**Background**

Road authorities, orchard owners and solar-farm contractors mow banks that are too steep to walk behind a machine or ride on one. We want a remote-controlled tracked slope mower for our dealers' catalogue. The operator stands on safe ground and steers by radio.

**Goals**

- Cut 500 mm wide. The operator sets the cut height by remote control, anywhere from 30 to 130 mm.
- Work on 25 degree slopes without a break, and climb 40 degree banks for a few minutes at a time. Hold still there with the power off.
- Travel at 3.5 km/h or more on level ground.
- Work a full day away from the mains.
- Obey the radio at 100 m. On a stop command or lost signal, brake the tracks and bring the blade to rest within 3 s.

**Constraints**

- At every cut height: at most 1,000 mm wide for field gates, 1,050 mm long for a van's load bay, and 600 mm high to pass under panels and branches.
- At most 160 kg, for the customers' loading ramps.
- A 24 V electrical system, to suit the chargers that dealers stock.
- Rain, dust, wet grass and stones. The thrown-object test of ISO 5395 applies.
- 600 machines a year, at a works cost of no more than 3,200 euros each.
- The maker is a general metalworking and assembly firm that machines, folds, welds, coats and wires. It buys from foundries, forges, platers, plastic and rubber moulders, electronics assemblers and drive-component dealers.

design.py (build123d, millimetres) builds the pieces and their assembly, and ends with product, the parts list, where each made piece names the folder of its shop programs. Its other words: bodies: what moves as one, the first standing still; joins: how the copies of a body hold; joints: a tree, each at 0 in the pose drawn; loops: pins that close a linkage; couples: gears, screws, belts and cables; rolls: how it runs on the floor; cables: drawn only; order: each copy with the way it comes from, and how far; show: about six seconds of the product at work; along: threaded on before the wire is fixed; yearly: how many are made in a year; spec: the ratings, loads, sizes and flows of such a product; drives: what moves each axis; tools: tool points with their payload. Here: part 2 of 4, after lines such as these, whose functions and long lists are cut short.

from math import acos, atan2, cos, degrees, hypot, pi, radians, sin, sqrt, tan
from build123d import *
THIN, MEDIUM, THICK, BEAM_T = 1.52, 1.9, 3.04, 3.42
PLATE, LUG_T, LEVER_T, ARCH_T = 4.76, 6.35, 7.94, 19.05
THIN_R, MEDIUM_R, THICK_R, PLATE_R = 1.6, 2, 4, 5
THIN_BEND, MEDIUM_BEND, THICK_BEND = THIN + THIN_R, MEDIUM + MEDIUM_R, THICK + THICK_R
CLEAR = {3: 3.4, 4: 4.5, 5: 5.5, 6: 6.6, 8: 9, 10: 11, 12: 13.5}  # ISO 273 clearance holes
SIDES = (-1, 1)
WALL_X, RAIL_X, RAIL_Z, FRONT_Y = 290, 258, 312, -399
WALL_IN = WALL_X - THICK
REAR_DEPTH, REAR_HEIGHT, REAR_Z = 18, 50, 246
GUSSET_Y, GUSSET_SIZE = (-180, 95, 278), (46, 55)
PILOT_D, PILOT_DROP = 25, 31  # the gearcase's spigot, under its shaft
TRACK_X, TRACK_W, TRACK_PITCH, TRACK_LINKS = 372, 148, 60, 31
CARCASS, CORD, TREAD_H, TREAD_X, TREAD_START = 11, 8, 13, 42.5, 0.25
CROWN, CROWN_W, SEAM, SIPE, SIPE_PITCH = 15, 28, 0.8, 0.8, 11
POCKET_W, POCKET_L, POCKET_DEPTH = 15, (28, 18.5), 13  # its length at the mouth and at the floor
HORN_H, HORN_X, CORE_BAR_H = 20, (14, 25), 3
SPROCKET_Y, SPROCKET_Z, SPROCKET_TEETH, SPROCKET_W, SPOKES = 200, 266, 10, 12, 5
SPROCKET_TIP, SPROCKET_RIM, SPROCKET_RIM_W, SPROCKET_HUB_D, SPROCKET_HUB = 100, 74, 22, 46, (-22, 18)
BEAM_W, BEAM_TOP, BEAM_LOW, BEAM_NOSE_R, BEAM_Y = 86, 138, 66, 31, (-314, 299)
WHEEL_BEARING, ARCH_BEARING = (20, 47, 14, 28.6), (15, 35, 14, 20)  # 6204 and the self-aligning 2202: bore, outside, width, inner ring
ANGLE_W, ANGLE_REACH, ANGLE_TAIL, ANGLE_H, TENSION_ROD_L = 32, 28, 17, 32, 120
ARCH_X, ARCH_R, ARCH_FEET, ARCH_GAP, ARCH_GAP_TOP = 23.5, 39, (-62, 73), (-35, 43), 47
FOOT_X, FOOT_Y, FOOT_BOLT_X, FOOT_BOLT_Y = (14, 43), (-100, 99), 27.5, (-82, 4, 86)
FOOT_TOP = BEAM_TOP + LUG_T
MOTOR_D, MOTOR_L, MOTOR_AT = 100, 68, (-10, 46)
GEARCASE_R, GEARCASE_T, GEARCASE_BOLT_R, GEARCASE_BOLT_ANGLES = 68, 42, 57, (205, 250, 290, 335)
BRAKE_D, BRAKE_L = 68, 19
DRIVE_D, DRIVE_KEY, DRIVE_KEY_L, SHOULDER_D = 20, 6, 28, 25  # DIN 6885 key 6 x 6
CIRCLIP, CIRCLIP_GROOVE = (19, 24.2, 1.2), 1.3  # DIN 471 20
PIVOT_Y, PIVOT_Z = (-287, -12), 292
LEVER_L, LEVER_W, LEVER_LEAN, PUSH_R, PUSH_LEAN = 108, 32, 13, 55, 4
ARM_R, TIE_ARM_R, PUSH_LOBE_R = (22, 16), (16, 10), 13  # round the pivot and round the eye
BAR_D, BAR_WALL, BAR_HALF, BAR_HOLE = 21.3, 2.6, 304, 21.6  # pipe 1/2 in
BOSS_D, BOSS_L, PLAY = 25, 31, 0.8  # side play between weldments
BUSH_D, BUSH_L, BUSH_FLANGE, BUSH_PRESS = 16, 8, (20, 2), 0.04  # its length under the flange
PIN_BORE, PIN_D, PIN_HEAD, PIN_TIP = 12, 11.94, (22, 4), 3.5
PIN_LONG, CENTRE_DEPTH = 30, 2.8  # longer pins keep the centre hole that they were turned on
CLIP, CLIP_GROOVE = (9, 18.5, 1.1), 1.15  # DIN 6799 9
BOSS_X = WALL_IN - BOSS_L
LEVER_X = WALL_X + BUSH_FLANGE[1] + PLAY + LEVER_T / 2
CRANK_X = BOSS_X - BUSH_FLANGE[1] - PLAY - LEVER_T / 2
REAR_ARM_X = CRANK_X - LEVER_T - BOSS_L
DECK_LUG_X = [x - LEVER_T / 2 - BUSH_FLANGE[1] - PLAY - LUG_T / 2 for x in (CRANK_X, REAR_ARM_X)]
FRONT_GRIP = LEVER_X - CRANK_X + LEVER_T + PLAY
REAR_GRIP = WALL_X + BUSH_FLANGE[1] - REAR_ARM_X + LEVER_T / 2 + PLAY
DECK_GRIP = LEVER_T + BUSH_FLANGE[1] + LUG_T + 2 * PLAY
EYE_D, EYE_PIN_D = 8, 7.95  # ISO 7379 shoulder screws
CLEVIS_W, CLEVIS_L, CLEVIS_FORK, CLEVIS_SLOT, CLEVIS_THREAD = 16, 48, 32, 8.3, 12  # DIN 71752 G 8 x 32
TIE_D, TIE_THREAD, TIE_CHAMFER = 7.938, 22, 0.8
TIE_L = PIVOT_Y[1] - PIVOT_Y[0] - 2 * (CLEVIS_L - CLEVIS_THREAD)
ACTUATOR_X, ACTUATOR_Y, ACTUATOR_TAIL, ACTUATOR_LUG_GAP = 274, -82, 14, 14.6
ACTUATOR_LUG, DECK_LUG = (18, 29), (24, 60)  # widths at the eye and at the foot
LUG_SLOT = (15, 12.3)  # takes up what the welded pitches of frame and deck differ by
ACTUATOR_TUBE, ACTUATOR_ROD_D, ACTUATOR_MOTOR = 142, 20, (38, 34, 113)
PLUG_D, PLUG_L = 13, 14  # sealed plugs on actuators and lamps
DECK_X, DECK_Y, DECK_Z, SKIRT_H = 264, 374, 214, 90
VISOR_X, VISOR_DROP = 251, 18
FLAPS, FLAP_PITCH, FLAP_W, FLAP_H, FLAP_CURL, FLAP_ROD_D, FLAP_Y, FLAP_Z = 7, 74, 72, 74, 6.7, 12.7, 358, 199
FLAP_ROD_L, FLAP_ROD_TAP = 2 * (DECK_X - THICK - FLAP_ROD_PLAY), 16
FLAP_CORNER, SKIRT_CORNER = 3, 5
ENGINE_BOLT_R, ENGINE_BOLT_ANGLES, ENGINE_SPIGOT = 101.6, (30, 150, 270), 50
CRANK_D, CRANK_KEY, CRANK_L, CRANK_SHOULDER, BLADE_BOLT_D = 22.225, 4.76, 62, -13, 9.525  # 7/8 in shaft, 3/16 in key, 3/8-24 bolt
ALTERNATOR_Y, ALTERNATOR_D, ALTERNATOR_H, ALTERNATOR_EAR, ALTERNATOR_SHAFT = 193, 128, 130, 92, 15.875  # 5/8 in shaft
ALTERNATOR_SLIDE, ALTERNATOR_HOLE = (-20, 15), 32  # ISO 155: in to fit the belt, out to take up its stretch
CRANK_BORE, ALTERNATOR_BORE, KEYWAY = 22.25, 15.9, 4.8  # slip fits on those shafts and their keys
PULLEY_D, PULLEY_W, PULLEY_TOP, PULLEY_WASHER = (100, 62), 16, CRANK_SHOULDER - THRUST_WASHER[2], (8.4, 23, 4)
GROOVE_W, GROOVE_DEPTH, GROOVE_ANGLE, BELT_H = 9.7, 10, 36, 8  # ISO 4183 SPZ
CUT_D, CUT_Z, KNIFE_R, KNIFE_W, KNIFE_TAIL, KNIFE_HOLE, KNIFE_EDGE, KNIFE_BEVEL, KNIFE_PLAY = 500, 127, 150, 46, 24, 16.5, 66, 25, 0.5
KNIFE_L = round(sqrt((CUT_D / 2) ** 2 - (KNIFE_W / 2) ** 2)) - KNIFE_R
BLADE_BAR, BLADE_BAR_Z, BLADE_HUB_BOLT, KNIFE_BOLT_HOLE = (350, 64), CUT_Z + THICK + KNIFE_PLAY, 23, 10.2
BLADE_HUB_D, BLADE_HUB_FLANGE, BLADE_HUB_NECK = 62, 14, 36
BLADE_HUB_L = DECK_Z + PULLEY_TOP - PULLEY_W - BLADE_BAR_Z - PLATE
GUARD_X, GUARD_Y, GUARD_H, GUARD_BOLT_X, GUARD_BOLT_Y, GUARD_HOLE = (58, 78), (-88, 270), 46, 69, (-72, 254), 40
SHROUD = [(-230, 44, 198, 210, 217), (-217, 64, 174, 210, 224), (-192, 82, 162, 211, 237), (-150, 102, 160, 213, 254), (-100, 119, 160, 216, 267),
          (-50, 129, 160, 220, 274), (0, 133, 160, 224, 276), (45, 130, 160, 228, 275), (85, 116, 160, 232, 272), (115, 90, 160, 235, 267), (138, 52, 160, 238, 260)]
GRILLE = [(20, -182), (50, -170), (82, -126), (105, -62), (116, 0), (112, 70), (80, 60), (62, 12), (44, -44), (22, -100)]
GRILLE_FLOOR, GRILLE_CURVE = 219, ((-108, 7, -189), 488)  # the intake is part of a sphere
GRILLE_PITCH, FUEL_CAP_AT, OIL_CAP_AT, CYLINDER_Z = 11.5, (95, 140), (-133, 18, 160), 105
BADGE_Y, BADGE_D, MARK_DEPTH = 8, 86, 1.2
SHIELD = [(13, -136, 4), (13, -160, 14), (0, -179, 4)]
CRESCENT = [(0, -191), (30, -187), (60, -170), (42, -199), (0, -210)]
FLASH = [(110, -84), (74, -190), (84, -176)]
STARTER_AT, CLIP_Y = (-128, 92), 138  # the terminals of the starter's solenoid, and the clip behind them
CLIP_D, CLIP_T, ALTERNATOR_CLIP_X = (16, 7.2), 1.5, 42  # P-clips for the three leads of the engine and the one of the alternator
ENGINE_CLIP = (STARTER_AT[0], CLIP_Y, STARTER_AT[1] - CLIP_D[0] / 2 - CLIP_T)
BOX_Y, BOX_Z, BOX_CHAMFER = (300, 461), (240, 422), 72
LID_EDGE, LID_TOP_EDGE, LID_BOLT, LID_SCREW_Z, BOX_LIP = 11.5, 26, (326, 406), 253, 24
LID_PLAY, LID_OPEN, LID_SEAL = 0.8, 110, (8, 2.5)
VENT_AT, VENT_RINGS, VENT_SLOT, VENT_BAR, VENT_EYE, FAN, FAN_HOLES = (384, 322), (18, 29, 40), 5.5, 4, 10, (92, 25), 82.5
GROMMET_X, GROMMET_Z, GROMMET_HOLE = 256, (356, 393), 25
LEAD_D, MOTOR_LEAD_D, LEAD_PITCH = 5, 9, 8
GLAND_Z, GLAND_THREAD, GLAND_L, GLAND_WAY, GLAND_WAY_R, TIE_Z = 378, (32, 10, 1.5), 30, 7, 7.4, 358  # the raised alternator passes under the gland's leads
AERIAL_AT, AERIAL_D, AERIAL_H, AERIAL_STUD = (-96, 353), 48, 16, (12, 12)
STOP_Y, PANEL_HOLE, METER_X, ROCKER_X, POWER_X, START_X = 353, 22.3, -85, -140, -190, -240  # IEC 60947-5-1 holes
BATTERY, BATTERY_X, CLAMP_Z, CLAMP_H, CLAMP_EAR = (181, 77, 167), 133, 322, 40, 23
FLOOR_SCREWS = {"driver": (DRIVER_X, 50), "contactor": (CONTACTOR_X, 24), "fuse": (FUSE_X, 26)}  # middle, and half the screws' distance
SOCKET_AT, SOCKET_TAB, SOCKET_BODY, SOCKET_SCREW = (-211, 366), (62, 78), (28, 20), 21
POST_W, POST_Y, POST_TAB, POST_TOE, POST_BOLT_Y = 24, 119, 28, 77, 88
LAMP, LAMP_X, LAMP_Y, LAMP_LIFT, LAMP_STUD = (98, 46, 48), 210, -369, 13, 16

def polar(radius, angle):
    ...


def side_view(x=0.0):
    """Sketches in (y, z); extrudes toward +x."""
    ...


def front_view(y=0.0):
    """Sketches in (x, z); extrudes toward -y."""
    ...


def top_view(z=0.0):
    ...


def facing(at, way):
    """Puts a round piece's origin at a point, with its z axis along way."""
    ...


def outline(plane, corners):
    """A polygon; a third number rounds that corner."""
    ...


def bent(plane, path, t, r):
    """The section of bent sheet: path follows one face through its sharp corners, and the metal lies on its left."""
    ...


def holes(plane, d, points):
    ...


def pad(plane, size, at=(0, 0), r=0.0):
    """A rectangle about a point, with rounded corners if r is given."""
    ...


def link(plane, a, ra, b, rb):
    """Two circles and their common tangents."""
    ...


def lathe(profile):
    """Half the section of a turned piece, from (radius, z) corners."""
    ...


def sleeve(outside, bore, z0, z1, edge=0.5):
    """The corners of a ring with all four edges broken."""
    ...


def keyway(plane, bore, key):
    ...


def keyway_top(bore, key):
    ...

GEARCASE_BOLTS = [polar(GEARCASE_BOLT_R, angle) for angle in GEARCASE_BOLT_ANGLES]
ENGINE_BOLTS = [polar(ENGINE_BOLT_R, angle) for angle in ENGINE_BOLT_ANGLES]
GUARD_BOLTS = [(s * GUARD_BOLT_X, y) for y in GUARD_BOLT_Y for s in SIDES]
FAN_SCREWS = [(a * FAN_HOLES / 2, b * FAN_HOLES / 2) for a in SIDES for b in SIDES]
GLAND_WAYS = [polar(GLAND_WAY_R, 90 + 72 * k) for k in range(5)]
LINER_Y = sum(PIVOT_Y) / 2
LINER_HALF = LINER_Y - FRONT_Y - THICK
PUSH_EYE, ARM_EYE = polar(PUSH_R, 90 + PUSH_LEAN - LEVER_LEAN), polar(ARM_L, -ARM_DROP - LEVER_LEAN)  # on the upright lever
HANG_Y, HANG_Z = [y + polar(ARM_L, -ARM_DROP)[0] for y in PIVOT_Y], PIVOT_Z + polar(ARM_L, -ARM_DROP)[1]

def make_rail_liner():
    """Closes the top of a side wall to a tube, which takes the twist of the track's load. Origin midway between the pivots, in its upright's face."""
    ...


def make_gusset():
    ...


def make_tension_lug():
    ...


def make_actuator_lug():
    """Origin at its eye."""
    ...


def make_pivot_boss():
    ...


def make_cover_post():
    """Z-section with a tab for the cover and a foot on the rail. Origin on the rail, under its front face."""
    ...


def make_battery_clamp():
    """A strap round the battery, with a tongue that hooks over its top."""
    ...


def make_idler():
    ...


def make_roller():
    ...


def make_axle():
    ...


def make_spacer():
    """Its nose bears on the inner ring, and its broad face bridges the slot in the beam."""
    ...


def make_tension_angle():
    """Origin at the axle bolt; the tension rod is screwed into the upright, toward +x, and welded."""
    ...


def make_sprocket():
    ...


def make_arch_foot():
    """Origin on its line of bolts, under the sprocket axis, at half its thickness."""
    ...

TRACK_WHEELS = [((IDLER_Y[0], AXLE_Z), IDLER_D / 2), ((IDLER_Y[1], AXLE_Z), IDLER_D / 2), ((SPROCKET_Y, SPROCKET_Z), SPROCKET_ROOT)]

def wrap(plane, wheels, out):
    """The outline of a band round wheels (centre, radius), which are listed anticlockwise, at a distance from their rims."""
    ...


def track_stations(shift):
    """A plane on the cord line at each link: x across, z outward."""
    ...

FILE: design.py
def make_tread_block():
    top = [(5, -17), (9, -4), (29, 4), (29, 12), (19, 12), (8, 5)]
    base = [(10, -25), (17, -12), (31, -6), (31, 21), (17, 21), (7, 15)]
    with BuildPart() as block:
        loft([outline(top_view(z), half + [(-x, y) for x, y in half[::-1]]) for z, half in ((CARCASS - CORD - 5, base), (CARCASS - CORD + TREAD_H, top))], ruled=True)
        extrude(pad(top_view(CARCASS - CORD + TREAD_H), (SIPE, TRACK_PITCH), [(k * SIPE_PITCH, 0) for k in range(-2, 3)]), -SIPE, mode=Mode.SUBTRACT)
    return block.part


def make_guide_horn():
    """A horn, and the ridge that its core bar raises from there to the edge."""
    inner, outer, edge = *HORN_X, TRACK_W / 2 - 2
    with BuildPart() as horn:
        loft([pad(top_view(z), size, ((inner + outer) / 2, 0)) for z, size in ((2 - CORD, (outer - inner, 26)), (-CORD - HORN_H, (6, 10)))], ruled=True)
        extrude(outline(side_view(edge), [(-10, 2 - CORD), (-5, -CORD - CORE_BAR_H), (5, -CORD - CORE_BAR_H), (10, 2 - CORD)]), (inner + outer) / 2 - edge)
    return horn.part


def make_tooth_pocket():
    (mouth, floor), over = POCKET_L, 3
    mouth += (mouth - floor) * over / POCKET_DEPTH
    with BuildPart() as pocket:
        loft([pad(top_view(-CORD - over), (POCKET_W, mouth)), pad(top_view(POCKET_DEPTH - CORD), (POCKET_W, floor))], ruled=True)
    return pocket.part


def make_track():
    """Closed rubber track on steel cords and core bars: two staggered rows of tread blocks beside the mould's seam, two rows of guide horns, a blind pocket for each tooth."""
    block, horn, pocket = make_tread_block(), make_guide_horn(), make_tooth_pocket()
    blocks = [p.location * Pos(s * TREAD_X, 0) * block for s in SIDES for p in track_stations(TREAD_START + (s + 1) / 4)]
    horns = [p.location * Rot(0, 0, turn) * horn for p in track_stations(0.5) for turn in (0, 180)]
    with BuildPart() as track:
        for out, wide in ((CARCASS, TRACK_W), (CROWN, CROWN_W), (CROWN + SEAM, 2 * SEAM)):
            extrude(wrap(side_view(), TRACK_WHEELS, out), wide / 2, both=True)
        extrude(wrap(side_view(), TRACK_WHEELS, 0), TRACK_W / 2, both=True, mode=Mode.SUBTRACT)
        with Locations(*[p.location for p in track_stations(0)]):
            add(pocket, mode=Mode.SUBTRACT)
        add(blocks + horns)
        split(bisect_by=Plane.XY)  # the blocks flatten where they roll onto the ground
    return track.part


def make_gearcase(side):
    """Origin on the output axis, in the wall's outer face; z points outboard."""
    motor, bolts = (MOTOR_AT[0], side * MOTOR_AT[1]), [(y, side * z) for y, z in GEARCASE_BOLTS]
    with BuildPart() as case:
        extrude(link(top_view(), (0, 0), GEARCASE_R, motor, 34), GEARCASE_T - 8)
        fillet(case.edges().group_by(Axis.Z)[-1], 6)
        extrude(holes(top_view(), 52, [(0, 0)]), GEARCASE_T)
        extrude(holes(top_view(), BRAKE_D, [motor]), GEARCASE_T - 8 + BRAKE_L)  # spring brake on the motor's pinion
        extrude(holes(top_view(), PILOT_D - 0.05, [(0, -side * PILOT_DROP)]), -THICK)
        chamfer(case.edges().group_by(Axis.Z)[0], 0.8)
        extrude(holes(top_view(-MOTOR_L + 8), MOTOR_D + 3, [motor]), -5)  # end cap
        extrude(holes(top_view(-MOTOR_L + 3), 60, [motor]), -3)
        extrude(holes(top_view(), 30, [motor]), -MOTOR_L + 8)
        extrude(holes(top_view(6), SHOULDER_D + 0.06, [(0, 0)]), GEARCASE_T + BRAKE_L, mode=Mode.SUBTRACT)
        extrude(holes(top_view(), 8, bolts), 18, mode=Mode.SUBTRACT)
    return case.part


def make_motor_can():
    with BuildPart() as can:
        revolve(lathe([(15, 0), (MOTOR_D / 2, 0), (MOTOR_D / 2, 8 - MOTOR_L), (15, 8 - MOTOR_L)]), Axis.Z)
    return can.part


def make_drive_shaft():
    """The gearmotor's output; z = 0 is the middle of the track. A circlip keeps the sprocket on, and the stub floats in the arch's bearing."""
    start, step, end = WALL_X + 6.2 - TRACK_X, ARCH_X - 1.5, ARCH_X + ARCH_BEARING[2] - 0.5
    r, stub, groove = DRIVE_D / 2 - 0.01, ARCH_BEARING[0] / 2 - 0.01, SPROCKET_HUB[1]
    with BuildPart() as shaft:
        revolve(lathe([(0, start), (SHOULDER_D / 2, start), (SHOULDER_D / 2, SPROCKET_HUB[0]), (r, SPROCKET_HUB[0]), (r, groove), (CIRCLIP[0] / 2, groove), (CIRCLIP[0] / 2, groove + CIRCLIP_GROOVE),
                       (r, groove + CIRCLIP_GROOVE), (r, step - 0.5), (r - 0.5, step), (stub, step), (stub, end - 1), (stub - 1, end), (0, end)]), Axis.Z)
        extrude(pad(side_view(key_seat(DRIVE_D, DRIVE_KEY)), (DRIVE_KEY, DRIVE_KEY_L)), DRIVE_KEY, mode=Mode.SUBTRACT)
    return shaft.part


# ---- Deck lift ----

def lever_outline():
    """The upright of a lever, standing on its pivot: square heel, lobe for the actuator, round head for the crossbar."""
    half = LEVER_W / 2
    with BuildSketch(side_view()) as sketch:
        Polygon((-half + 4, -half), (half - 2, -half), (half + 3, -6), (half - 2, LEVER_L), (-half + 2, LEVER_L), (-half - 1, -6), align=None)
        with Locations((0, LEVER_L)):
            Circle(half)
        with Locations(PUSH_EYE):
            Circle(PUSH_LOBE_R)
        with Locations((0, LEVER_L)):
            Circle(BAR_HOLE / 2, mode=Mode.SUBTRACT)
    return sketch.sketch


def make_outer_lever():
    with BuildPart() as lever:
        extrude(lever_outline(), LEVER_T / 2, both=True)
        for d, at in ((PIN_BORE, (0, 0)), (EYE_D, PUSH_EYE)):
            extrude(holes(side_view(), d, [at]), LEVER_T, both=True, mode=Mode.SUBTRACT)
    return lever.part


def make_bell_crank():
    with BuildPart() as crank:
        extrude(lever_outline(), LEVER_T / 2, both=True)
        extrude(link(side_view(), (0, 0), ARM_R[0], ARM_EYE, ARM_R[1]), LEVER_T / 2, both=True)
        for d, at in ((PIN_BORE, (0, 0)), (EYE_D, PUSH_EYE), (BUSH_D, ARM_EYE)):
            extrude(holes(side_view(), d, [at]), LEVER_T, both=True, mode=Mode.SUBTRACT)
    return crank.part


def make_crossbar():
    with BuildPart() as bar:
        with BuildSketch(side_view()):
            Circle(BAR_D / 2)
            Circle(BAR_D / 2 - BAR_WALL, mode=Mode.SUBTRACT)
        extrude(amount=BAR_HALF, both=True)
    return bar.part


def make_tie_arm():
    with BuildPart() as arm:
        extrude(link(side_view(), (0, 0), TIE_ARM_R[0], PUSH_EYE, TIE_ARM_R[1]), LEVER_T / 2, both=True)
        for d, at in ((PIN_BORE, (0, 0)), (EYE_D, PUSH_EYE)):
            extrude(holes(side_view(), d, [at]), LEVER_T, both=True, mode=Mode.SUBTRACT)
    return arm.part


def make_rear_arm():
    with BuildPart() as arm:
        extrude(link(side_view(), (0, 0), ARM_R[0], ARM_EYE, ARM_R[1]), LEVER_T / 2, both=True)
        for d, at in ((PIN_BORE, (0, 0)), (BUSH_D, ARM_EYE)):
            extrude(holes(side_view(), d, [at]), LEVER_T, both=True, mode=Mode.SUBTRACT)
    return arm.part


def make_crank_hub():
    with BuildPart() as hub:
        revolve(lathe(sleeve(BOSS_D, PIN_BORE, 0, BOSS_L)), Axis.Z)
    return hub.part


def make_pin(grip):
    """Headed pin with a groove for an E-clip; z = 0 is under the head."""
    r, head, end = PIN_D / 2, PIN_HEAD[0] / 2, -grip - CLIP_GROOVE - PIN_TIP
    with BuildPart() as pin:
        revolve(lathe([(0, PIN_HEAD[1]), (head - 0.5, PIN_HEAD[1]), (head, PIN_HEAD[1] - 0.5), (head, 0), (r, 0), (r, -grip), (CLIP[0] / 2, -grip),
                       (CLIP[0] / 2, -grip - CLIP_GROOVE), (r, -grip - CLIP_GROOVE), (r, end + 1), (r - 1, end), (0, end)]), Axis.Z)
        if grip > PIN_LONG:
            revolve(lathe([(0, end), (CENTRE_DEPTH * tan(pi / 6), end), (0, end + CENTRE_DEPTH)]), Axis.Z, mode=Mode.SUBTRACT)
    return pin.part


def make_lever_pin():
    return make_pin(FRONT_GRIP)


def make_crank_pin():
    return make_pin(REAR_GRIP)


def make_deck_pin():
    return make_pin(DECK_GRIP)


def make_tie_rod():
    """Bright bar with an M8 thread cut on each end."""
    with BuildPart() as rod:
        Cylinder(TIE_D / 2, TIE_L)
        chamfer(rod.edges().filter_by(GeomType.CIRCLE), TIE_CHAMFER)
    return rod.part


def make_clevis():
    """Origin at its eye; the thread lies toward +y."""
    with BuildPart() as clevis:
        extrude(pad(side_view(), (CLEVIS_FORK + 14, CLEVIS_W), (CLEVIS_FORK / 2 - 3, 0), 4), CLEVIS_W / 2, both=True)
        extrude(holes(front_view(CLEVIS_L), 14, [(0, 0)]), CLEVIS_THREAD + 1)
        extrude(pad(side_view(), (2 * CLEVIS_FORK, 2 * CLEVIS_W)), CLEVIS_SLOT / 2, both=True, mode=Mode.SUBTRACT)
        extrude(holes(front_view(CLEVIS_L), 8, [(0, 0)]), CLEVIS_L - CLEVIS_FORK, mode=Mode.SUBTRACT)
        extrude(holes(side_view(), EYE_D, [(0, 0)]), CLEVIS_W, both=True, mode=Mode.SUBTRACT)
    return clevis.part


def make_actuator():
    """Gearbox, motor and guide tube. Origin at its rear eye; it pushes toward -y."""
    d, rise, reach = ACTUATOR_MOTOR
    with BuildPart() as case:
        extrude(pad(front_view(-12), (d, rise + d - 2), (0, rise / 2 + 1), 12), 17)
        extrude(pad(side_view(), (24, 18), (-3, 0), 5), ACTUATOR_TAIL / 2, both=True)
        revolve(outline(Plane((0, 0, rise)), [(0, -29), (d / 2 - 0.5, -29), (d / 2 - 0.5, -reach, 3), (11, -reach), (7, -reach - 8, 2), (0, -reach - 8)]), Axis((0, 0, rise), (0, 1, 0)))
        extrude(pad(front_view(-29), (33, 30), r=5), 18)
        extrude(pad(front_view(-29), (28, 28), r=8), ACTUATOR_TUBE - 39)
        extrude(holes(front_view(-29), 7, [(a * 11, b * 10) for a in SIDES for b in SIDES]), ACTUATOR_TUBE - 39)  # screw channels
        extrude(pad(front_view(10 - ACTUATOR_TUBE), (30, 29), r=6), 10)
        for y in (-16, -23):  # seams of the gearbox
            extrude(pad(front_view(y), (d + 0.8, rise + d - 1.2), (0, rise / 2 + 1), 12.4), 0.8)
        extrude(holes(front_view(6 - reach), d, [(0, rise)]), 0.8)  # rim of the motor's end cap, and its screws
        extrude(holes(front_view(-reach), 4.5, [(0, rise + s * 13) for s in SIDES]), 1.5)
        extrude(holes(front_view(-12), PLUG_D, [(0, rise)]), -PLUG_L)
        extrude(holes(front_view(-30), ACTUATOR_ROD_D + 0.1, [(0, 0)]), ACTUATOR_TUBE, mode=Mode.SUBTRACT)
        extrude(holes(side_view(), EYE_D, [(0, 0)]), d, both=True, mode=Mode.SUBTRACT)
    return case.part


def make_actuator_rod():
    """Origin at its eye."""
    with BuildPart() as rod:
        extrude(holes(front_view(-9), ACTUATOR_ROD_D, [(0, 0)]), -ACTUATOR_TUBE + 1)
        chamfer(rod.edges().group_by(Axis.Y)[0], 0.8)
        extrude(holes(front_view(-9), ACTUATOR_ROD_D - 5, [(0, 0)]), -24, mode=Mode.SUBTRACT)
        extrude(holes(side_view(), EYE_D, [(0, 0)]), ACTUATOR_ROD_D, both=True, mode=Mode.SUBTRACT)
    return rod.part


# ---- Deck and cutter ----

def make_deck():
    """Top, side skirts and a visor at each end in one blank. Origin on the blade axis, in its top."""
    knee, slide = DECK_Y + THICK_BEND * tan(pi / 8), ALTERNATOR_SLIDE[1] - ALTERNATOR_SLIDE[0]
    with BuildPart() as deck:
        extrude(bent(front_view(), [(DECK_X, -SKIRT_H), (DECK_X, 0), (-DECK_X, 0), (-DECK_X, -SKIRT_H)], THICK, THICK_R), DECK_Y, both=True)
        fillet(deck.edges().filter_by(Axis.X).group_by(Axis.Z)[0], SKIRT_CORNER)
        extrude(bent(side_view(), [(knee + VISOR_DROP, -VISOR_DROP), (knee, 0), (-knee, 0), (-knee - VISOR_DROP, -VISOR_DROP)], THICK, THICK_R), VISOR_X, both=True)
        with BuildSketch():
            Circle(ENGINE_SPIGOT / 2 + 0.25)
            with Locations(*ENGINE_BOLTS):
                Circle(CLEAR[8] / 2)
            with Locations((0, ALTERNATOR_Y + sum(ALTERNATOR_SLIDE) / 2)):
                SlotCenterToCenter(slide, ALTERNATOR_HOLE, rotation=90)
                with Locations(*[(s * ALTERNATOR_EAR, 0) for s in SIDES]):
                    SlotCenterToCenter(slide, CLEAR[8], rotation=90)
            with Locations(*GUARD_BOLTS):
                Circle(CLINCH[6][0] / 2)
        extrude(amount=-THICK, mode=Mode.SUBTRACT)
        extrude(holes(side_view(), CLEAR[6], [(e * FLAP_Y, FLAP_Z - DECK_Z) for e in SIDES]), DECK_X, both=True, mode=Mode.SUBTRACT)
    return deck.part


def make_deck_lug(eye):
    """Origin at its eye."""
    low, half, foot = DECK_Z - HANG_Z, DECK_LUG[0] / 2, DECK_LUG[1] / 2
    with BuildPart() as lug:
        extrude(outline(side_view(), [(-foot, low), (foot, low), (half, half + 3, half), (-half, half + 3, half)]), LUG_T / 2, both=True)
        extrude(eye, LUG_T, both=True, mode=Mode.SUBTRACT)
    return lug.part


def make_front_lug():
    return make_deck_lug(holes(side_view(), PIN_BORE, [(0, 0)]))


def make_rear_lug():
    with BuildSketch(side_view()) as slot:
        SlotOverall(*LUG_SLOT)
    return make_deck_lug(slot.sketch)


def make_flap():
    """Hangs outside its rod by a curled edge. Origin on the rod's axis."""
    with BuildPart() as flap:
        with BuildSketch(side_view()):
            Circle(FLAP_CURL + MEDIUM)
            Circle(FLAP_CURL, mode=Mode.SUBTRACT)
            Rectangle(2 * FLAP_CURL, 2 * FLAP_CURL, align=Align.MAX, mode=Mode.SUBTRACT)
            with Locations((-FLAP_CURL, 0)):
                Rectangle(MEDIUM, FLAP_H, align=Align.MAX)
        extrude(amount=FLAP_W / 2, both=True)
        fillet(flap.edges().filter_by(Axis.Y).group_by(Axis.Z)[0], FLAP_CORNER)
    return flap.part


def make_flap_rod():
    end = FLAP_ROD_L / 2
    half = [(0, end - FLAP_ROD_TAP - 5.5), (2.5, end - FLAP_ROD_TAP - 4), (2.5, end - FLAP_ROD_TAP), (3, end - FLAP_ROD_TAP), (3, end), (FLAP_ROD_D / 2, end)]
    with BuildPart() as rod:
        revolve(lathe(half + [(r, -z) for r, z in half[::-1]]), Axis.Z)
    return rod.part


def groove_half(depth):
    return GROOVE_W / 2 - depth * tan(radians(GROOVE_ANGLE / 2))


def make_pulley(d, bore):
    """Origin in the middle of its groove."""
    half = [(bore / 2, PULLEY_W / 2 - 0.5), (bore / 2 + 0.5, PULLEY_W / 2), (d / 2 - 0.5, PULLEY_W / 2), (d / 2, PULLEY_W / 2 - 0.5), (d / 2, groove_half(0)), (d / 2 - GROOVE_DEPTH, groove_half(GROOVE_DEPTH))]
    with BuildPart() as pulley:
        revolve(lathe(half + [(r, -z) for r, z in half[::-1]]), Axis.Z)
        extrude(keyway(top_view(), bore, KEYWAY), PULLEY_W, both=True, mode=Mode.SUBTRACT)
    return pulley.part


def make_engine_pulley():
    return make_pulley(PULLEY_D[0], CRANK_BORE)


def make_alternator_pulley():
    return make_pulley(PULLEY_D[1], ALTERNATOR_BORE)


def make_belt():
    pulleys = [((0, 0), PULLEY_D[0] / 2), ((0, ALTERNATOR_Y), PULLEY_D[1] / 2)]
    path = wrap(top_view(), pulleys, 0).wire()
    back = Plane((0, -PULLEY_D[0] / 2, 0), x_dir=(0, 1, 0), z_dir=(1, 0, 0))
    with BuildPart() as belt:
        sweep(outline(back, [(0, -groove_half(0)), (BELT_H, -groove_half(BELT_H)), (BELT_H, groove_half(BELT_H)), (0, groove_half(0))]), path)
    return belt.part


def make_blade_hub():
    """z = 0 is the face that the blade bar is bolted to."""
    bore, flange, neck = CRANK_BORE / 2, BLADE_HUB_D / 2, BLADE_HUB_NECK / 2
    with BuildPart() as hub:
        revolve(lathe([(bore + 0.5, 0), (flange - 0.5, 0), (flange, 0.5), (flange, BLADE_HUB_FLANGE), (neck, BLADE_HUB_FLANGE), (neck, BLADE_HUB_L - 0.5), (neck - 0.5, BLADE_HUB_L),
                       (bore + 0.5, BLADE_HUB_L), (bore, BLADE_HUB_L - 0.5), (bore, 0.5)]), Axis.Z)
        extrude(keyway(top_view(), CRANK_BORE, KEYWAY), BLADE_HUB_L, mode=Mode.SUBTRACT)
        extrude(holes(top_view(), 8, [(0, s * BLADE_HUB_BOLT) for s in SIDES]), BLADE_HUB_FLANGE, mode=Mode.SUBTRACT)
    return hub.part


def make_blade_bar():
    with BuildPart() as bar:
        extrude(pad(top_view(), BLADE_BAR[::-1], r=22), PLATE)
        for d, points in ((10, [(0, 0)]), (CLEAR[8], [(0, s * BLADE_HUB_BOLT) for s in SIDES]), (KNIFE_BOLT_HOLE, [(0, s * KNIFE_R) for s in SIDES])):
            extrude(holes(top_view(), d, points), PLATE, mode=Mode.SUBTRACT)
    return bar.part


def make_knife():
    """Origin at its pivot; the leading edge, toward +x, is bevelled from above."""
    half, run = KNIFE_W / 2, THICK / tan(radians(KNIFE_BEVEL))
    heel = KNIFE_L - KNIFE_EDGE
    with BuildPart() as knife:
        extrude(outline(top_view(), [(-half, -KNIFE_TAIL, 15), (half - 8, -KNIFE_TAIL, 15), (half - 8, heel, 2), (half, heel), (half, KNIFE_L), (-half, KNIFE_L, 3)]), THICK)
        extrude(holes(top_view(), KNIFE_HOLE, [(0, 0)]), THICK, mode=Mode.SUBTRACT)
        extrude(outline(front_view(KNIFE_L), [(half, 0), (half, THICK), (half - run, THICK)]), KNIFE_EDGE + 2, mode=Mode.SUBTRACT)
    return knife.part


def make_belt_guard():
    """A pan under the belt, closed all round but for the neck of the blade hub; z = 0 is the underside of the deck."""
    (inner, outer), (front, back), floor = GUARD_X, GUARD_Y, MEDIUM - GUARD_H
    with BuildPart() as guard:
        extrude(bent(front_view(back - MEDIUM_BEND), [(outer, 0), (inner, 0), (inner, floor), (-inner, floor), (-inner, 0), (-outer, 0)], MEDIUM, MEDIUM_R), back - front - 2 * MEDIUM_BEND)
        extrude(bent(side_view(), [(front, -GUARD_H + MEDIUM_BEND + 2), (front, -GUARD_H), (back, -GUARD_H), (back, -GUARD_H + MEDIUM_BEND + 2)], MEDIUM, MEDIUM_R), inner - MEDIUM_R - 1, both=True)
        for y in (front + MEDIUM, back):
            extrude(outline(front_view(y), [(-inner - MEDIUM, -0.5), (-inner - MEDIUM, MEDIUM_BEND - GUARD_H), (inner + MEDIUM, MEDIUM_BEND - GUARD_H), (inner + MEDIUM, -0.5)]), MEDIUM)
        extrude(holes(top_view(-GUARD_H), GUARD_HOLE, [(0, 0)]), MEDIUM, mode=Mode.SUBTRACT)
        extrude(holes(top_view(), CLEAR[6], GUARD_BOLTS), -MEDIUM, mode=Mode.SUBTRACT)
    return guard.part


# ---- Engine and alternator (bought); origin on the shaft, in the mounting face ----

def make_engine_block():
    base = SHROUD[4][2]
    with BuildPart() as block:
        revolve(lathe([(0, CRANK_SHOULDER + 2), (ENGINE_SPIGOT / 2, CRANK_SHOULDER + 2), (ENGINE_SPIGOT / 2, 0), (80, 0), (88, 48), (94, 48), (94, 58), (86, 58), (84, 132), (104, 140), (104, base), (0, base)]), Axis.Z)
        for at in ENGINE_BOLTS:
            extrude(link(top_view(), (0, 0), 34, at, 13), 24)
        extrude(pad(front_view(-60), (74, 74), (0, CYLINDER_Z), 16), 162)
        for k in range(11):  # cooling fins
            extrude(pad(front_view(-96 - 10 * k), (104, 100), (0, CYLINDER_Z), 14), 3.5)
        extrude(holes(top_view(40), 46, [(-96, -62)]), base - 40)  # cast corner post
        extrude(holes(top_view(52), 54, [(-88, 72)]), base - 52)  # starter
        extrude(pad(side_view(-150), (34, 34), (88, STARTER_AT[1]), 5), 45)  # solenoid
        extrude(pad(top_view(ENGINE_CLIP[2]), (50, 50), (STARTER_AT[0] + 8, CLIP_Y - 15), 5), -8)  # shelf for the clip
        extrude(holes(top_view(ENGINE_CLIP[2]), 6, [(ENGINE_CLIP[0] + clip_reach(CLIP_D[0]), CLIP_Y)]), -8, mode=Mode.SUBTRACT)
        extrude(holes(front_view(70), 36, [(106, 120)]), 70)  # the solenoid that holds the flywheel brake off, its foot and its lever
        extrude(pad(side_view(70), (40, 16), (35, 120)), 30)
        extrude(link(side_view(102), (-8, 120), 6, (-8, base - 8), 6), 8)
        extrude(holes(front_view(0), 10, [(106, 120)]), 8)
        extrude(pad(side_view(-55), (60, 50), (-160, CYLINDER_Z), 10), 140)  # exhaust port and carburettor
        extrude(holes(top_view(CRANK_SHOULDER), SHOULDER_D + 0.06, [(0, 0)]), 110, mode=Mode.SUBTRACT)
        extrude(holes(top_view(), 8, ENGINE_BOLTS), 24, mode=Mode.SUBTRACT)
        extrude(pad(side_view(-55), (145, 100), (-162.5, 100)), -60, mode=Mode.SUBTRACT)
    return block.part


def shroud_section(y, half, low, crease, crown):
    """Undercut flanks, a lip at the crease, and a full crown."""
    rise = crown - crease
    arc = [(half - 4, crease + 2), (0.62 * half, crease + 1.33 * rise)]
    flank = [(half - 4, crease + 2), (half, crease - 1), (half - 1, crease - 6), (0.96 * half - 5, crease - 8), (0.88 * half - 4, low)]
    with BuildSketch(front_view(y)) as section:
        with BuildLine():
            Bezier(*arc, *[(-x, z) for x, z in arc[::-1]])
            Polyline(*[(-x, z) for x, z in flank], *flank[::-1])
        make_face()
    return section.sketch


def grille_cells():
    """Centres of the honeycomb's cells in the left air intake."""
    def inside(x, y):
        return sum((a[1] > y) != (b[1] > y) and x < a[0] + (y - a[1]) * (b[0] - a[0]) / (b[1] - a[1]) for a, b in zip(GRILLE, GRILLE[1:] + GRILLE[:1])) % 2
    cells = [(i * GRILLE_PITCH * sin(pi / 3), (j + i % 2 / 2) * GRILLE_PITCH) for i in range(13) for j in range(-17, 7)]
    return [(x, y) for x, y in cells if all(inside(x + u, y + v) for u, v in (polar(GRILLE_PITCH / 2, 60 * k) for k in range(6)))]


def make_grille(side):
    centre, radius = GRILLE_CURVE
    with BuildPart() as grille:
        extrude(outline(top_view(GRILLE_FLOOR), GRILLE), 70)
        with Locations(Location(centre, (90, 90, 0))):
            Sphere(radius, mode=Mode.INTERSECT)
        with BuildSketch(top_view(GRILLE_FLOOR)):
            with Locations(*grille_cells()):
                RegularPolygon(GRILLE_PITCH / 2 - 0.6, 6)
        extrude(amount=70, mode=Mode.SUBTRACT)
        if side < 0:
            mirror(about=Plane.YZ, mode=Mode.REPLACE)
    return grille.part

def make_engine_shroud():
    """Fan shroud with the seats of its intakes, the tank, the filler cap and the recoil handle."""
    top, base = SHROUD[6][4], SHROUD[4][2]
    shell = loft([shroud_section(*row) for row in SHROUD])
    with BuildPart() as marks:  # shallow panels in the nose
        for half in (SHIELD, CRESCENT):
            extrude(outline(top_view(GRILLE_FLOOR - 12), half + [(-x, *rest) for x, *rest in half[::-1] if x]), top)
        for s in SIDES:
            extrude(outline(top_view(GRILLE_FLOOR - 12), [(s * x, y) for x, y in FLASH]), top)
        with Locations((0, 0, -MARK_DEPTH)):
            add(shell, mode=Mode.SUBTRACT)
    with BuildPart() as shroud:
        add(shell)
        add(marks.part, mode=Mode.SUBTRACT)
        split(bisect_by=top_view(base))
        for s in SIDES:
            extrude(outline(top_view(GRILLE_FLOOR), [(s * x, y) for x, y in GRILLE]), top, mode=Mode.SUBTRACT)
        extrude(pad(top_view(GRILLE_FLOOR), (20, 9), [(0, -58 - 17 * k) for k in range(5)]), top, mode=Mode.SUBTRACT)
        with BuildSketch(top_view(top + 5)):
            for r in (51, 61):
                for start in (20, 118):
                    SlotArc(CenterArc((0, BADGE_Y), r, start, 42, mode=Mode.PRIVATE), 5)
            with Locations(*[(12 * k, 100) for k in range(-2, 3)]):
                SlotOverall(34, 6, rotation=90)
            for s in SIDES:
                with Locations(*[(s * (19 + 7 * k), -44 + 6 * k) for k in range(3)]):
                    SlotOverall(11, 4, rotation=90 + s * 25)
        extrude(amount=-25, mode=Mode.SUBTRACT)
        extrude(holes(top_view(top - 10), BADGE_D, [(0, BADGE_Y)]), 11.5)  # badge boss, its rim and its screw
        extrude(holes(top_view(top + 1.5), BADGE_D - 6, [(0, BADGE_Y)]), -0.8, mode=Mode.SUBTRACT)
        extrude(holes(top_view(top), 9, [(0, BADGE_Y)]), 2)
        for s in SIDES:  # scoops beside the nose
            extrude(link(side_view(s * 130), (-188, 186), 9, (-140, 184), 13), -s * 58, mode=Mode.SUBTRACT)
        extrude(holes(top_view(base), 66, [OIL_CAP_AT[:2]]), 42, mode=Mode.SUBTRACT)
        extrude(pad(top_view(base), (70, 56), (78, 112), 20), 62)  # tank
        extrude(holes(top_view(base + 55), 40, [FUEL_CAP_AT]), 42)
        with BuildSketch(top_view(top - 24)):
            with Locations(FUEL_CAP_AT):
                Circle(27)
                with PolarLocations(29, 12):
                    Circle(3.5, mode=Mode.SUBTRACT)
        extrude(amount=22)
        extrude(holes(top_view(top - 2), 44, [FUEL_CAP_AT]), 3)
        extrude(holes(top_view(top + 1), 30, [FUEL_CAP_AT]), -1, mode=Mode.SUBTRACT)
        extrude(holes(top_view(top), 22, [FUEL_CAP_AT]), 1)
        grip = Plane((-90, 100, 246), x_dir=(1, 1, 0), z_dir=(-1, 1, 0))  # recoil handle
        extrude(link(grip, (-12, -16), 9, (14, 34), 8), 9, both=True)
        extrude(holes(grip, 16, [(2, 4)]), -24)
    return shroud.part


def make_muffler():
    """The muffler in its slotted guard."""
    with BuildPart() as muffler:
        extrude(pad(top_view(52), (110, 143), (-110, -163), 12), 96)
        fillet(muffler.edges().group_by(Axis.Z)[-1], 8)
        extrude(pad(top_view(148), (7, 108), [(-146 + 14 * k, -163) for k in range(6)], 3), -5, mode=Mode.SUBTRACT)
        extrude(pad(side_view(-165), (30, 12), [(-163 + 37 * i, 68 + 19 * k) for i in (-1, 0, 1) for k in range(4)], 3), 5, mode=Mode.SUBTRACT)
        extrude(pad(front_view(-229.5), (7, 70), [(-146 + 14 * k, 98) for k in range(6)], 3), 5, mode=Mode.SUBTRACT)
        extrude(holes(side_view(-158), 34, [(-200, 88)]), -12)
        extrude(holes(side_view(-170), 24, [(-200, 88)]), 20, mode=Mode.SUBTRACT)
    return muffler.part


def make_air_box():
    with BuildPart() as box:
        extrude(pad(side_view(85), (112, 98), (-154, 107), 10), 72)
        extrude(pad(side_view(157), (128, 112), (-150, 107), 14), 10)
        extrude(pad(side_view(167), (120, 104), (-150, 107), 14), 28)
        fillet(box.edges().group_by(Axis.X)[-1], 10)
        extrude(pad(top_view(159), (26, 22), (168, -150), 3), 8)  # catch
    return box.part


def make_valve_cover():
    with BuildPart() as cover:
        extrude(pad(front_view(-222), (80, 86), (0, CYLINDER_Z), 10), 4)
        extrude(pad(front_view(-226), (58, 68), (0, CYLINDER_Z), 16), 20)
        fillet(cover.edges().group_by(Axis.Y)[0], 8)
        extrude(pad(front_view(-246), (24, 46), (0, CYLINDER_Z), 4), 1, taper=30)
        with BuildSketch(front_view(-226)):
            with Locations((0, CYLINDER_Z)):
                with GridLocations(64, 70, 2, 2):
                    RegularPolygon(5, 6)
        extrude(amount=5)
    return cover.part


def make_plug_cap():
    """The spark plug's cap, on the head above the valve cover."""
    head = front_view(-222)
    with BuildPart() as cap:
        extrude(holes(head, 6, [(-20, CYLINDER_Z + 52)]), -22.5)
        extrude(link(head, (-20, CYLINDER_Z + 52), 7, (-44, CYLINDER_Z + 54), 4.5), 12)
    return cap.part


def make_oil_tube():
    x, y, z = OIL_CAP_AT
    with BuildPart() as tube:
        loft([holes(top_view(58), 26, [(x + 22, y)]), holes(top_view(z), 32, [(x, y)])])
        extrude(holes(top_view(58), 44, [(x + 28, y)]), -10)
        extrude(holes(top_view(40), 188, [(0, 0)]), 18, mode=Mode.SUBTRACT)
    return tube.part


def make_oil_cap():
    with BuildPart() as cap:
        revolve(lathe([(0, 0), (22, 0), (22, 12, 3), (0, 14)]), Axis.Z)
        extrude(outline(front_view(), [(-21, 8), (21, 8), (19, 27, 5), (-19, 27, 5)]), 3.5, both=True)
    return cap.part


def key_seat(d, key):
    """How far the floor of a shaft's keyway lies from its axis."""
    return keyway_top(d, key) - 0.2 - key


def make_keyed_shaft(d, shoulder, length, bolt, key_length):
    """Output shaft of the engine or the alternator, with a shoulder for the pulley and a tapped end."""
    r = d / 2 - 0.005
    with BuildPart() as shaft:
        revolve(lathe([(0, 90), (SHOULDER_D / 2, 90), (SHOULDER_D / 2, shoulder), (r, shoulder), (r, 0.5 - length), (r - 0.5, -length), (bolt / 2, -length), (bolt / 2, 30 - length), (0, 30 - length)]), Axis.Z)
        extrude(pad(side_view(key_seat(d, CRANK_KEY)), (CRANK_KEY, key_length), (0, PULLEY_TOP - 1 - key_length / 2)), CRANK_KEY, mode=Mode.SUBTRACT)
    return shaft.part


def make_alternator():
    r, top = ALTERNATOR_D / 2, ALTERNATOR_H
    with BuildPart() as case:
        revolve(lathe([(0, 0), (r - 4, 0), (r, 10), (r, 42), (r - 2, 42), (r - 2, 78), (r, 78), (r, top - 12), (r - 10, top), (0, top)]), Axis.Z)
        extrude(link(top_view(), (-ALTERNATOR_EAR, 0), 14, (ALTERNATOR_EAR, 0), 14), 18)
        with BuildSketch(top_view(top)):
            with PolarLocations(40, 10, 65, 255):
                SlotOverall(18, 6)
        extrude(amount=-8, mode=Mode.SUBTRACT)
        extrude(pad(top_view(top), (40, 30), r=4), 12)  # regulator and terminals
        extrude(holes(top_view(top), 6, [(ALTERNATOR_CLIP_X, clip_reach(CLIP_D[1]))]), -12, mode=Mode.SUBTRACT)
        extrude(holes(top_view(), SHOULDER_D + 0.06, [(0, 0)]), 90.2, mode=Mode.SUBTRACT)
        extrude(holes(top_view(), 8, [(s * ALTERNATOR_EAR, 0) for s in SIDES]), 18, mode=Mode.SUBTRACT)
    return case.part


# ---- Electric parts (bought) ----

def make_lamp():
    """Origin under its bracket; it shines toward -y."""
    wide, deep, high = LAMP
    middle = LAMP_LIFT + high / 2
    with BuildPart() as lamp:
        extrude(pad(front_view(deep / 2 - 14), (wide, high), (0, middle), 8), deep - 14)
        extrude(pad(front_view(deep / 2), (3, high - 6), [(8 * k, middle) for k in range(-5, 6)]), 14)
        extrude(holes(front_view(deep / 2 - 14), PLUG_D, [(0, middle)]), -PLUG_L - 8)
        extrude(pad(front_view(3 - deep / 2), (wide - 10, high - 10), (0, middle), 4), 3, mode=Mode.SUBTRACT)
    return lamp.part


def make_lamp_bracket():
    """The lamp's foot, with its stud."""
    with BuildPart() as bracket:
        extrude(bent(side_view(), [(-14, LAMP_LIFT), (-14, 0), (20, 0), (20, LAMP_LIFT + 3)], 2, 1), 20, both=True)
        extrude(holes(top_view(), 8, [(0, 0)]), -LAMP_STUD)
    return bracket.part


def make_lamp_reflector():
    wide, deep, high = LAMP
    with BuildPart() as reflector:
        extrude(pad(front_view(3 - deep / 2), (wide - 10, high - 10), (0, LAMP_LIFT + high / 2), 4), 3)
        with Locations(Plane((0, -deep / 2, LAMP_LIFT + high / 2), x_dir=(1, 0, 0), z_dir=(0, 1, 0))):
            with GridLocations(14, 12, 6, 3):
                Cone(5.5, 2, 2, align=(Align.CENTER, Align.CENTER, Align.MIN), mode=Mode.SUBTRACT)
    return reflector.part


def make_battery():
    wide, deep, high = BATTERY
    with BuildPart() as battery:
        extrude(pad(top_view(), (wide, deep), r=4), high)
        chamfer(battery.edges().filter_by(Plane.XY), 2)
        extrude(pad(top_view(high), (26, 26), [(s * (wide / 2 - 13), deep / 2 - 13) for s in SIDES]), -14, mode=Mode.SUBTRACT)
        extrude(holes(top_view(high - 14), 11, [(s * (wide / 2 - 13), deep / 2 - 13) for s in SIDES]), 5)
    return battery.part


def make_fan():
    with BuildPart() as fan:
        extrude(pad(top_view(), (FAN[0], FAN[0]), r=5), FAN[1])
        with BuildSketch():
            Circle(44)
            Circle(17, mode=Mode.SUBTRACT)
            with PolarLocations(30, 7):
                Rectangle(40, 7, rotation=25, mode=Mode.SUBTRACT)
        extrude(amount=FAN[1], mode=Mode.SUBTRACT)
        extrude(holes(top_view(), 4.3, FAN_SCREWS), FAN[1], mode=Mode.SUBTRACT)
    return fan.part


def make_motor_driver():
    with BuildPart() as driver:
        extrude(pad(top_view(), (120, 64), r=3), 26)
        extrude(pad(top_view(26), (84, 2.5), [(-18, 7.5 * k) for k in range(-4, 5)]), 14)
        extrude(pad(top_view(26), (16, 60), (50, 0)), 14)  # terminal block
        extrude(holes(top_view(), 4, [(s * FLOOR_SCREWS["driver"][1], 0) for s in SIDES]), 10, mode=Mode.SUBTRACT)
    return driver.part


def make_contactor():
    with BuildPart() as contactor:
        extrude(pad(top_view(), (60, 30), r=6), 10)
        extrude(holes(top_view(10), 38, [(0, 0)]), 40)
        extrude(holes(top_view(50), 9, [(s * 10, 0) for s in SIDES]), 8)
        extrude(holes(top_view(), 4, [(s * FLOOR_SCREWS["contactor"][1], 0) for s in SIDES]), 10, mode=Mode.SUBTRACT)
    return contactor.part


def make_fuse_block():
    with BuildPart() as block:
        extrude(pad(top_view(), (66, 56), r=4), 12)
        extrude(pad(top_view(12), (60, 50), r=3), 14)
        extrude(holes(top_view(), 4, [(s * FLOOR_SCREWS["fuse"][1], 0) for s in SIDES]), 10, mode=Mode.SUBTRACT)
    return block.part


def make_receiver():
    with BuildPart() as receiver:
        extrude(pad(top_view(), (26, 46), r=2), 15)
    return receiver.part


def make_aerial():
    """A puck on the lid, which is its ground plane; the lead leaves its stud sideways."""
    (stud, long), r = AERIAL_STUD, AERIAL_D / 2
    with BuildPart() as aerial:
        revolve(lathe([(0, -long), (stud / 2, -long), (stud / 2, 0), (r - 1, 0), (r - 1, 1.5), (r, 1.5), (r, AERIAL_H - 1, 2.5), (0, AERIAL_H)]), Axis.Z)
    return aerial.part


def make_aerial_nut():
    with BuildPart() as nut:
        extrude(hexagon(0, 17), 4)
        extrude(holes(top_view(), AERIAL_STUD[0], [(0, 0)]), 4, mode=Mode.SUBTRACT)
    return nut.part


def make_panel_switch(head, seat=0.0):
    """A 22 mm panel switch from its head's (radius, z) corners; z = 0 is the panel's face."""
    with BuildPart() as switch:
        revolve(lathe([(0, -36), (10, -36), (10, -12), (11, -12), (11, seat), *head]), Axis.Z)
    return switch.part


def make_stop_button():
    with BuildPart() as button:
        add(make_panel_switch([(14, 8), (14, 15), (20, 17), (20, 25, 3), (0, 27)], 8))
        with BuildSketch(top_view(15)):  # grip for turning it free
            with PolarLocations(20.6, 20):
                Circle(1.3)
        extrude(amount=12, mode=Mode.SUBTRACT)
    return button.part


def make_stop_disc():
    """The legend disc, with the collar that the button stands on."""
    with BuildPart() as disc:
        revolve(lathe([(PANEL_HOLE / 2, 0), (30, 0), (30, 1.5), (15.5, 1.5), (15.5, 8), (PANEL_HOLE / 2, 8)]), Axis.Z)
    return disc.part


def make_power_switch():
    with BuildPart() as switch:
        add(make_panel_switch([(15, 0), (15, 11, 2), (0, 11)]))
        extrude(pad(top_view(11), (7, 27), r=3), 16)
    return switch.part


def make_start_switch():
    with BuildPart() as switch:
        add(make_panel_switch([(21, 0), (21, 6), (15, 9), (15, 19, 3), (0, 19)]))
        extrude(pad(top_view(19), (8, 38), r=3), 11)
    return switch.part


def make_ring(bore, outside, high):
    with BuildPart() as ring:
        revolve(lathe([(bore / 2, 0), (outside / 2, 0), (outside / 2, high), (bore / 2, high)]), Axis.Z)
    return ring.part


def make_snap_in(size, bezel, depth, rocker):
    """A panel part whose two catches spring out behind the sheet."""
    with BuildPart() as part:
        extrude(pad(top_view(), bezel, r=1), 2)
        extrude(pad(top_view(), size), -depth)
        extrude(outline(front_view(), [(-size[0] / 2 - 0.5, -THIN), (-size[0] / 2, -8), (size[0] / 2, -8), (size[0] / 2 + 0.5, -THIN)]), 3, both=True)
        if rocker:
            extrude(outline(front_view(), [(-8, 2), (8, 2), (8, 5), (-8, 3)]), 5, both=True)
        else:
            extrude(pad(top_view(2), (size[0] - 6, size[1] - 10)), -0.5, mode=Mode.SUBTRACT)
    return part.part


def make_charging_socket():
    with BuildPart() as socket:
        extrude(link(top_view(), (-SOCKET_SCREW, 0), 6, (SOCKET_SCREW, 0), 6), 3)
        extrude(pad(top_view(), (31, 30), r=4), 13)
        fillet(socket.edges().group_by(Axis.Z)[-1], 2)
        extrude(pad(top_view(), (16, 36), r=2), 8)  # hinge and catch of its flap
        extrude(pad(top_view(), SOCKET_BODY), -18)
        extrude(holes(top_view(), CLEAR[4], [(s * SOCKET_SCREW, 0) for s in SIDES]), 3, mode=Mode.SUBTRACT)
    return socket.part


def make_grommet(d, ways):
    r = GROMMET_HOLE / 2
    with BuildPart() as grommet:
        revolve(lathe([(0, 3), (r + 2.5, 3, 1.5), (r + 2.5, 0), (r, 0), (r, -THIN), (r + 1, -THIN), (r - 0.5, -THIN - 3), (0, -THIN - 3)]), Axis.Z)
        extrude(holes(top_view(), d + 0.1, ways), 6, both=True, mode=Mode.SUBTRACT)
        extrude(pad(top_view(), (0.2, 2 * r), (0, r - d)), 6, both=True, mode=Mode.SUBTRACT)  # slit, to go over a lead that has its plug
    return grommet.part


def make_gland():
    """Its slit insert grips the five leads that go to the deck and the charging socket; z = 0 is the wall's face."""
    d, length, _ = GLAND_THREAD
    with BuildPart() as gland:
        revolve(lathe([(0, -length), (d / 2, -length), (d / 2, 0), (d / 2 + 1, 0), (d / 2 + 1, GLAND_L, 4), (0, GLAND_L)]), Axis.Z)
        for z, high in ((0, 6), (10, 12)):
            extrude(hexagon(z, 36), high)
        extrude(holes(top_view(), GLAND_WAY + 0.1, GLAND_WAYS), GLAND_L, both=True, mode=Mode.SUBTRACT)
    return gland.part


def make_gland_nut():
    with BuildPart() as nut:
        extrude(hexagon(0, 41), 7)
        extrude(holes(top_view(), GLAND_THREAD[0], [(0, 0)]), 7, mode=Mode.SUBTRACT)
    return nut.part


def clip_reach(d):
    """From the middle of a P-clip's loop to its screw."""
    return d / 2 + CLIP_T + 9


def make_p_clip(d):
    """Origin under its loop, which lies along y; its foot points toward +x."""
    middle, reach = d / 2 + CLIP_T, clip_reach(d)
    with BuildPart() as clip:
        extrude(holes(front_view(), d + 2 * CLIP_T, [(0, middle)]), 7.5, both=True)
        extrude(pad(top_view(), (reach + 11.5, 15), ((reach + 3.5) / 2, 0), 2), 2)
        extrude(holes(front_view(), d, [(0, middle)]), 7.5, both=True, mode=Mode.SUBTRACT)
        extrude(holes(top_view(), CLEAR[6], [(reach, 0)]), 2, mode=Mode.SUBTRACT)
    return clip.part


def make_cable_tie():
    """Round a cover post and the two leads that lie on its inner edge. Origin in the middle of the post."""
    def loop(out):
        far, half = -POST_W / 2 - LEAD_D - 0.2 - out, LEAD_D + 0.6 + out
        return outline(top_view(), [(POST_W / 2 + out, -THICK / 2 - out), (POST_W / 2 + out, THICK / 2 + out), (far, half, 2 + out), (far, -half, 2 + out)])
    with BuildPart() as tie:
        extrude(loop(1.2), 2.4, both=True)
        extrude(pad(top_view(), (5, 7), (POST_W / 2 + 2.5, 0), 1), 3.5, both=True)  # head
        extrude(loop(0), 3.5, both=True, mode=Mode.SUBTRACT)
    return tie.part


# ---- Standard parts ----

FLANGE_BOLT = {6: (10, 14.2, 6.6), 8: (13, 18, 8.1), BLADE_BOLT_D: (14.3, 24, 9), 10: (15, 22.3, 9.2), 12: (16, 26.6, 11.5)}  # DIN 6921: flats, flange, height
NUT = {4: (7, 3.2, 5), 5: (8, 4.7, 6.2), 6: (10, 5.2, 7), 8: (13, 6.8, 9.2), 10: (16, 8.4, 11.4)}  # ISO 4032 and 10511: flats, height, height with the insert
CLINCH, STANDOFF_D = {6: (8.7, 11, 4)}, 4.2  # shank, body, height


def hexagon(z, flats):
    with BuildSketch(top_view(z)) as sketch:
        RegularPolygon(flats / 2, 6, major_radius=False)
    return sketch.sketch


def make_flange_bolt(d, length):
    flats, flange, high = FLANGE_BOLT[d]
    with BuildPart() as bolt:
        revolve(lathe([(0, -length), (d / 2 - 0.6, -length), (d / 2, 0.6 - length), (d / 2, 0), (flange / 2, 0), (flange / 2, d / 7), (flats / 2 - 1, d / 3), (0, d / 3)]), Axis.Z)
        extrude(hexagon(0, flats), high)
    return bolt.part


def make_nut(d, insert=False, high=None):
    flats, plain, whole = NUT[d]
    with BuildPart() as nut:
        extrude(hexagon(0, flats), high or plain)
        if insert:
            revolve(lathe([(0, plain), (0.47 * flats, plain), (0.4 * flats, whole), (0, whole)]), Axis.Z)
        extrude(holes(top_view(), d, [(0, 0)]), whole, mode=Mode.SUBTRACT)
    return nut.part


def make_pan_screw(d, length):
    head, high = {3: (5.6, 2.4), 4: (8, 3.1), 5: (9.5, 3.7)}[d]
    with BuildPart() as screw:
        revolve(lathe([(0, -length), (d / 2 - 0.4, -length), (d / 2, 0.4 - length), (d / 2, 0), (head / 2, 0), (head / 2, high, high / 2), (0, high)]), Axis.Z)
        for size in ((d, 0.8), (0.8, d)):
            extrude(pad(top_view(high), size), -high / 2, mode=Mode.SUBTRACT)
    return screw.part


def make_shoulder_screw(shoulder, length, d, thread, head):
    with BuildPart() as screw:
        revolve(lathe([(0, -length - thread), (d / 2, -length - thread), (d / 2, -length), (shoulder / 2, -length), (shoulder / 2, 0), (head[0] / 2, 0), (head[0] / 2, head[1], 0.6), (0, head[1])]), Axis.Z)
        extrude(hexagon(head[1], d - 2), -3, mode=Mode.SUBTRACT)
    return screw.part


def make_threaded_rod():
    with BuildPart() as rod:
        revolve(lathe([(0, 0), (5, 0), (5, 0.6 - TENSION_ROD_L), (4.4, -TENSION_ROD_L), (0, -TENSION_ROD_L)]), Axis.Z)
    return rod.part


def make_bush():
    bore, flange, seat = PIN_BORE / 2, BUSH_FLANGE[0] / 2, (BUSH_D + BUSH_PRESS) / 2
    with BuildPart() as bush:
        revolve(lathe([(bore, BUSH_FLANGE[1]), (flange, BUSH_FLANGE[1]), (flange, 0), (seat, 0), (seat, 0.5 - BUSH_L), (BUSH_D / 2 - 0.3, -BUSH_L), (bore, -BUSH_L)]), Axis.Z)
    return bush.part


def make_e_clip():
    with BuildPart() as clip:
        add(make_ring(*CLIP))
        extrude(outline(top_view(), [(0, -3.8), (4, -3.8), (10, -6), (10, 6), (4, 3.8), (0, 3.8)]), CLIP[2], mode=Mode.SUBTRACT)
    return clip.part


def make_circlip():
    with BuildPart() as clip:
        add(make_ring(*CIRCLIP))
        extrude(holes(top_view(), 5, [polar(CIRCLIP[0] / 2 + 2.5, s * 18) for s in SIDES]), CIRCLIP[2])
        extrude(holes(top_view(), 2, [polar(CIRCLIP[0] / 2 + 2.5, s * 18) for s in SIDES]), CIRCLIP[2], mode=Mode.SUBTRACT)
        extrude(pad(top_view(), (CIRCLIP[1], 3), (CIRCLIP[1] / 2, 0)), CIRCLIP[2], mode=Mode.SUBTRACT)
    return clip.part


def make_stud(d, length):
    with BuildPart() as stud:
        revolve(lathe([(0, 0), (d / 2, 0), (d / 2, length - 0.6), (d / 2 - 0.6, length), (0, length)]), Axis.Z)
    return stud.part


def make_clinch_nut():
    shank, body, high = CLINCH[6]
    with BuildPart() as nut:
        revolve(lathe([(3, -0.9), (shank / 2, -0.9), (shank / 2, 0), (body / 2, 0), (body / 2, high), (3, high)]), Axis.Z)
    return nut.part


def make_key(size, length):
    with BuildPart() as key:
        extrude(pad(side_view(), (size, length)), size)
    return key.part


def make_bearing_ring(bearing, outer):
    bore, outside, wide, ring = bearing
    return make_ring(ring, outside, wide) if outer else make_ring(bore, ring, wide)


UP, DOWN, AHEAD, ASTERN = (0, 0, 1), (0, 0, -1), (0, -1, 0), (0, 1, 0)
CRANK_KEY_L, ALTERNATOR_KEY_L, ALTERNATOR_L = 40, 12, PULLEY_W - PULLEY_TOP - 1
RIB_Y = (GUSSET_Y[0], LINER_Y + LINER_HALF + LEVER_T / 2, BOX_Y[0] - REAR_DEPTH - LEVER_T / 2)
LID_X = WALL_IN + LID_PLAY + THIN
LID_BOLTS = [*[((s * LID_X, *LID_BOLT), (s, 0, 0)) for s in SIDES], ((0, BOX_Y[1], LID_SCREW_Z), ASTERN)]
BELT_Z, FAN_FACE = DECK_Z + PULLEY_TOP - PULLEY_W / 2, WALL_IN - THIN - FAN[1]
EYE_SCREW = {"push": 60, "tail": 25, "tie": 16}
BUSHES = [(s * x, y, z, s * way) for s in SIDES for x, y, z, way in (
    *[(x, y, PIVOT_Z, way) for y in PIVOT_Y for x, way in ((WALL_X, 1), (BOSS_X, -1))],
    *[(x - LEVER_T / 2, y, HANG_Z, -1) for x, y in zip((CRANK_X, REAR_ARM_X), HANG_Y)])]
PINS = {"lever": [(s, LEVER_X + LEVER_T / 2, PIVOT_Y[0], PIVOT_Z, FRONT_GRIP) for s in SIDES],
        "crank": [(s, WALL_X + BUSH_FLANGE[1], PIVOT_Y[1], PIVOT_Z, REAR_GRIP) for s in SIDES],
        "deck": [(-s, LUG_T / 2 - x, y, HANG_Z, DECK_GRIP) for s in SIDES for x, y in zip(DECK_LUG_X, HANG_Y)]}
PUSH_HEAD, TAIL_HEAD, TIE_HEAD = CRANK_X - CLEVIS_W / 2, ACTUATOR_X - ACTUATOR_LUG_GAP / 2 - PLATE, CRANK_X + CLEVIS_W / 2


def across(x, y, z, way):
    """On an axis that lies across the mower."""
    return facing((x, y, z), (way, 0, 0))


def on_lever(x, y):
    return Location((x, y, PIVOT_Z), (LEVER_LEAN, 0, 0))


def on_foot(s, y, way):
    """On top of an arch's foot, or under the beam that carries it."""
    return facing((s * (TRACK_X + FOOT_BOLT_X), SPROCKET_Y + y, FOOT_TOP if way == UP else BEAM_TOP - BEAM_T), way)


def on_drive(s, x):
    """On a sprocket's axis, with a tooth at the top."""
    return Location(Plane((s * x, SPROCKET_Y, SPROCKET_Z), x_dir=UP, z_dir=(s, 0, 0)))


if __name__ == "__main__":
    gusset, tension_lug, actuator_lug, boss, post, liner = make_gusset(), make_tension_lug(), make_actuator_lug(), make_pivot_boss(), make_cover_post(), make_rail_liner()
    track, sprocket, idler, roller, axle, spacer = make_track(), make_sprocket(), make_idler(), make_roller(), make_axle(), make_spacer()
    angle, tension_rod, foot, can, drive_shaft, drive_key = make_tension_angle(), make_threaded_rod(), make_arch_foot(), make_motor_can(), make_drive_shaft(), make_key(DRIVE_KEY, DRIVE_KEY_L)
    wheel_inner, wheel_outer, arch_inner, arch_outer = [make_bearing_ring(bearing, outer) for bearing in (WHEEL_BEARING, ARCH_BEARING) for outer in (False, True)]
    lever, crank, tie_arm, rear_arm, crank_hub, front_lug, rear_lug = make_outer_lever(), make_bell_crank(), make_tie_arm(), make_rear_arm(), make_crank_hub(), make_front_lug(), make_rear_lug()
    lever_pin, crank_pin, deck_pin, bush, e_clip = make_lever_pin(), make_crank_pin(), make_deck_pin(), make_bush(), make_e_clip()
    tie_rod, clevis, actuator, actuator_rod, flap, knife = make_tie_rod(), make_clevis(), make_actuator(), make_actuator_rod(), make_flap(), make_knife()
    lamp, reflector, battery, clamp, fan, cable_tie = make_lamp(), make_lamp_reflector(), make_battery(), make_battery_clamp(), make_fan(), make_cable_tie()
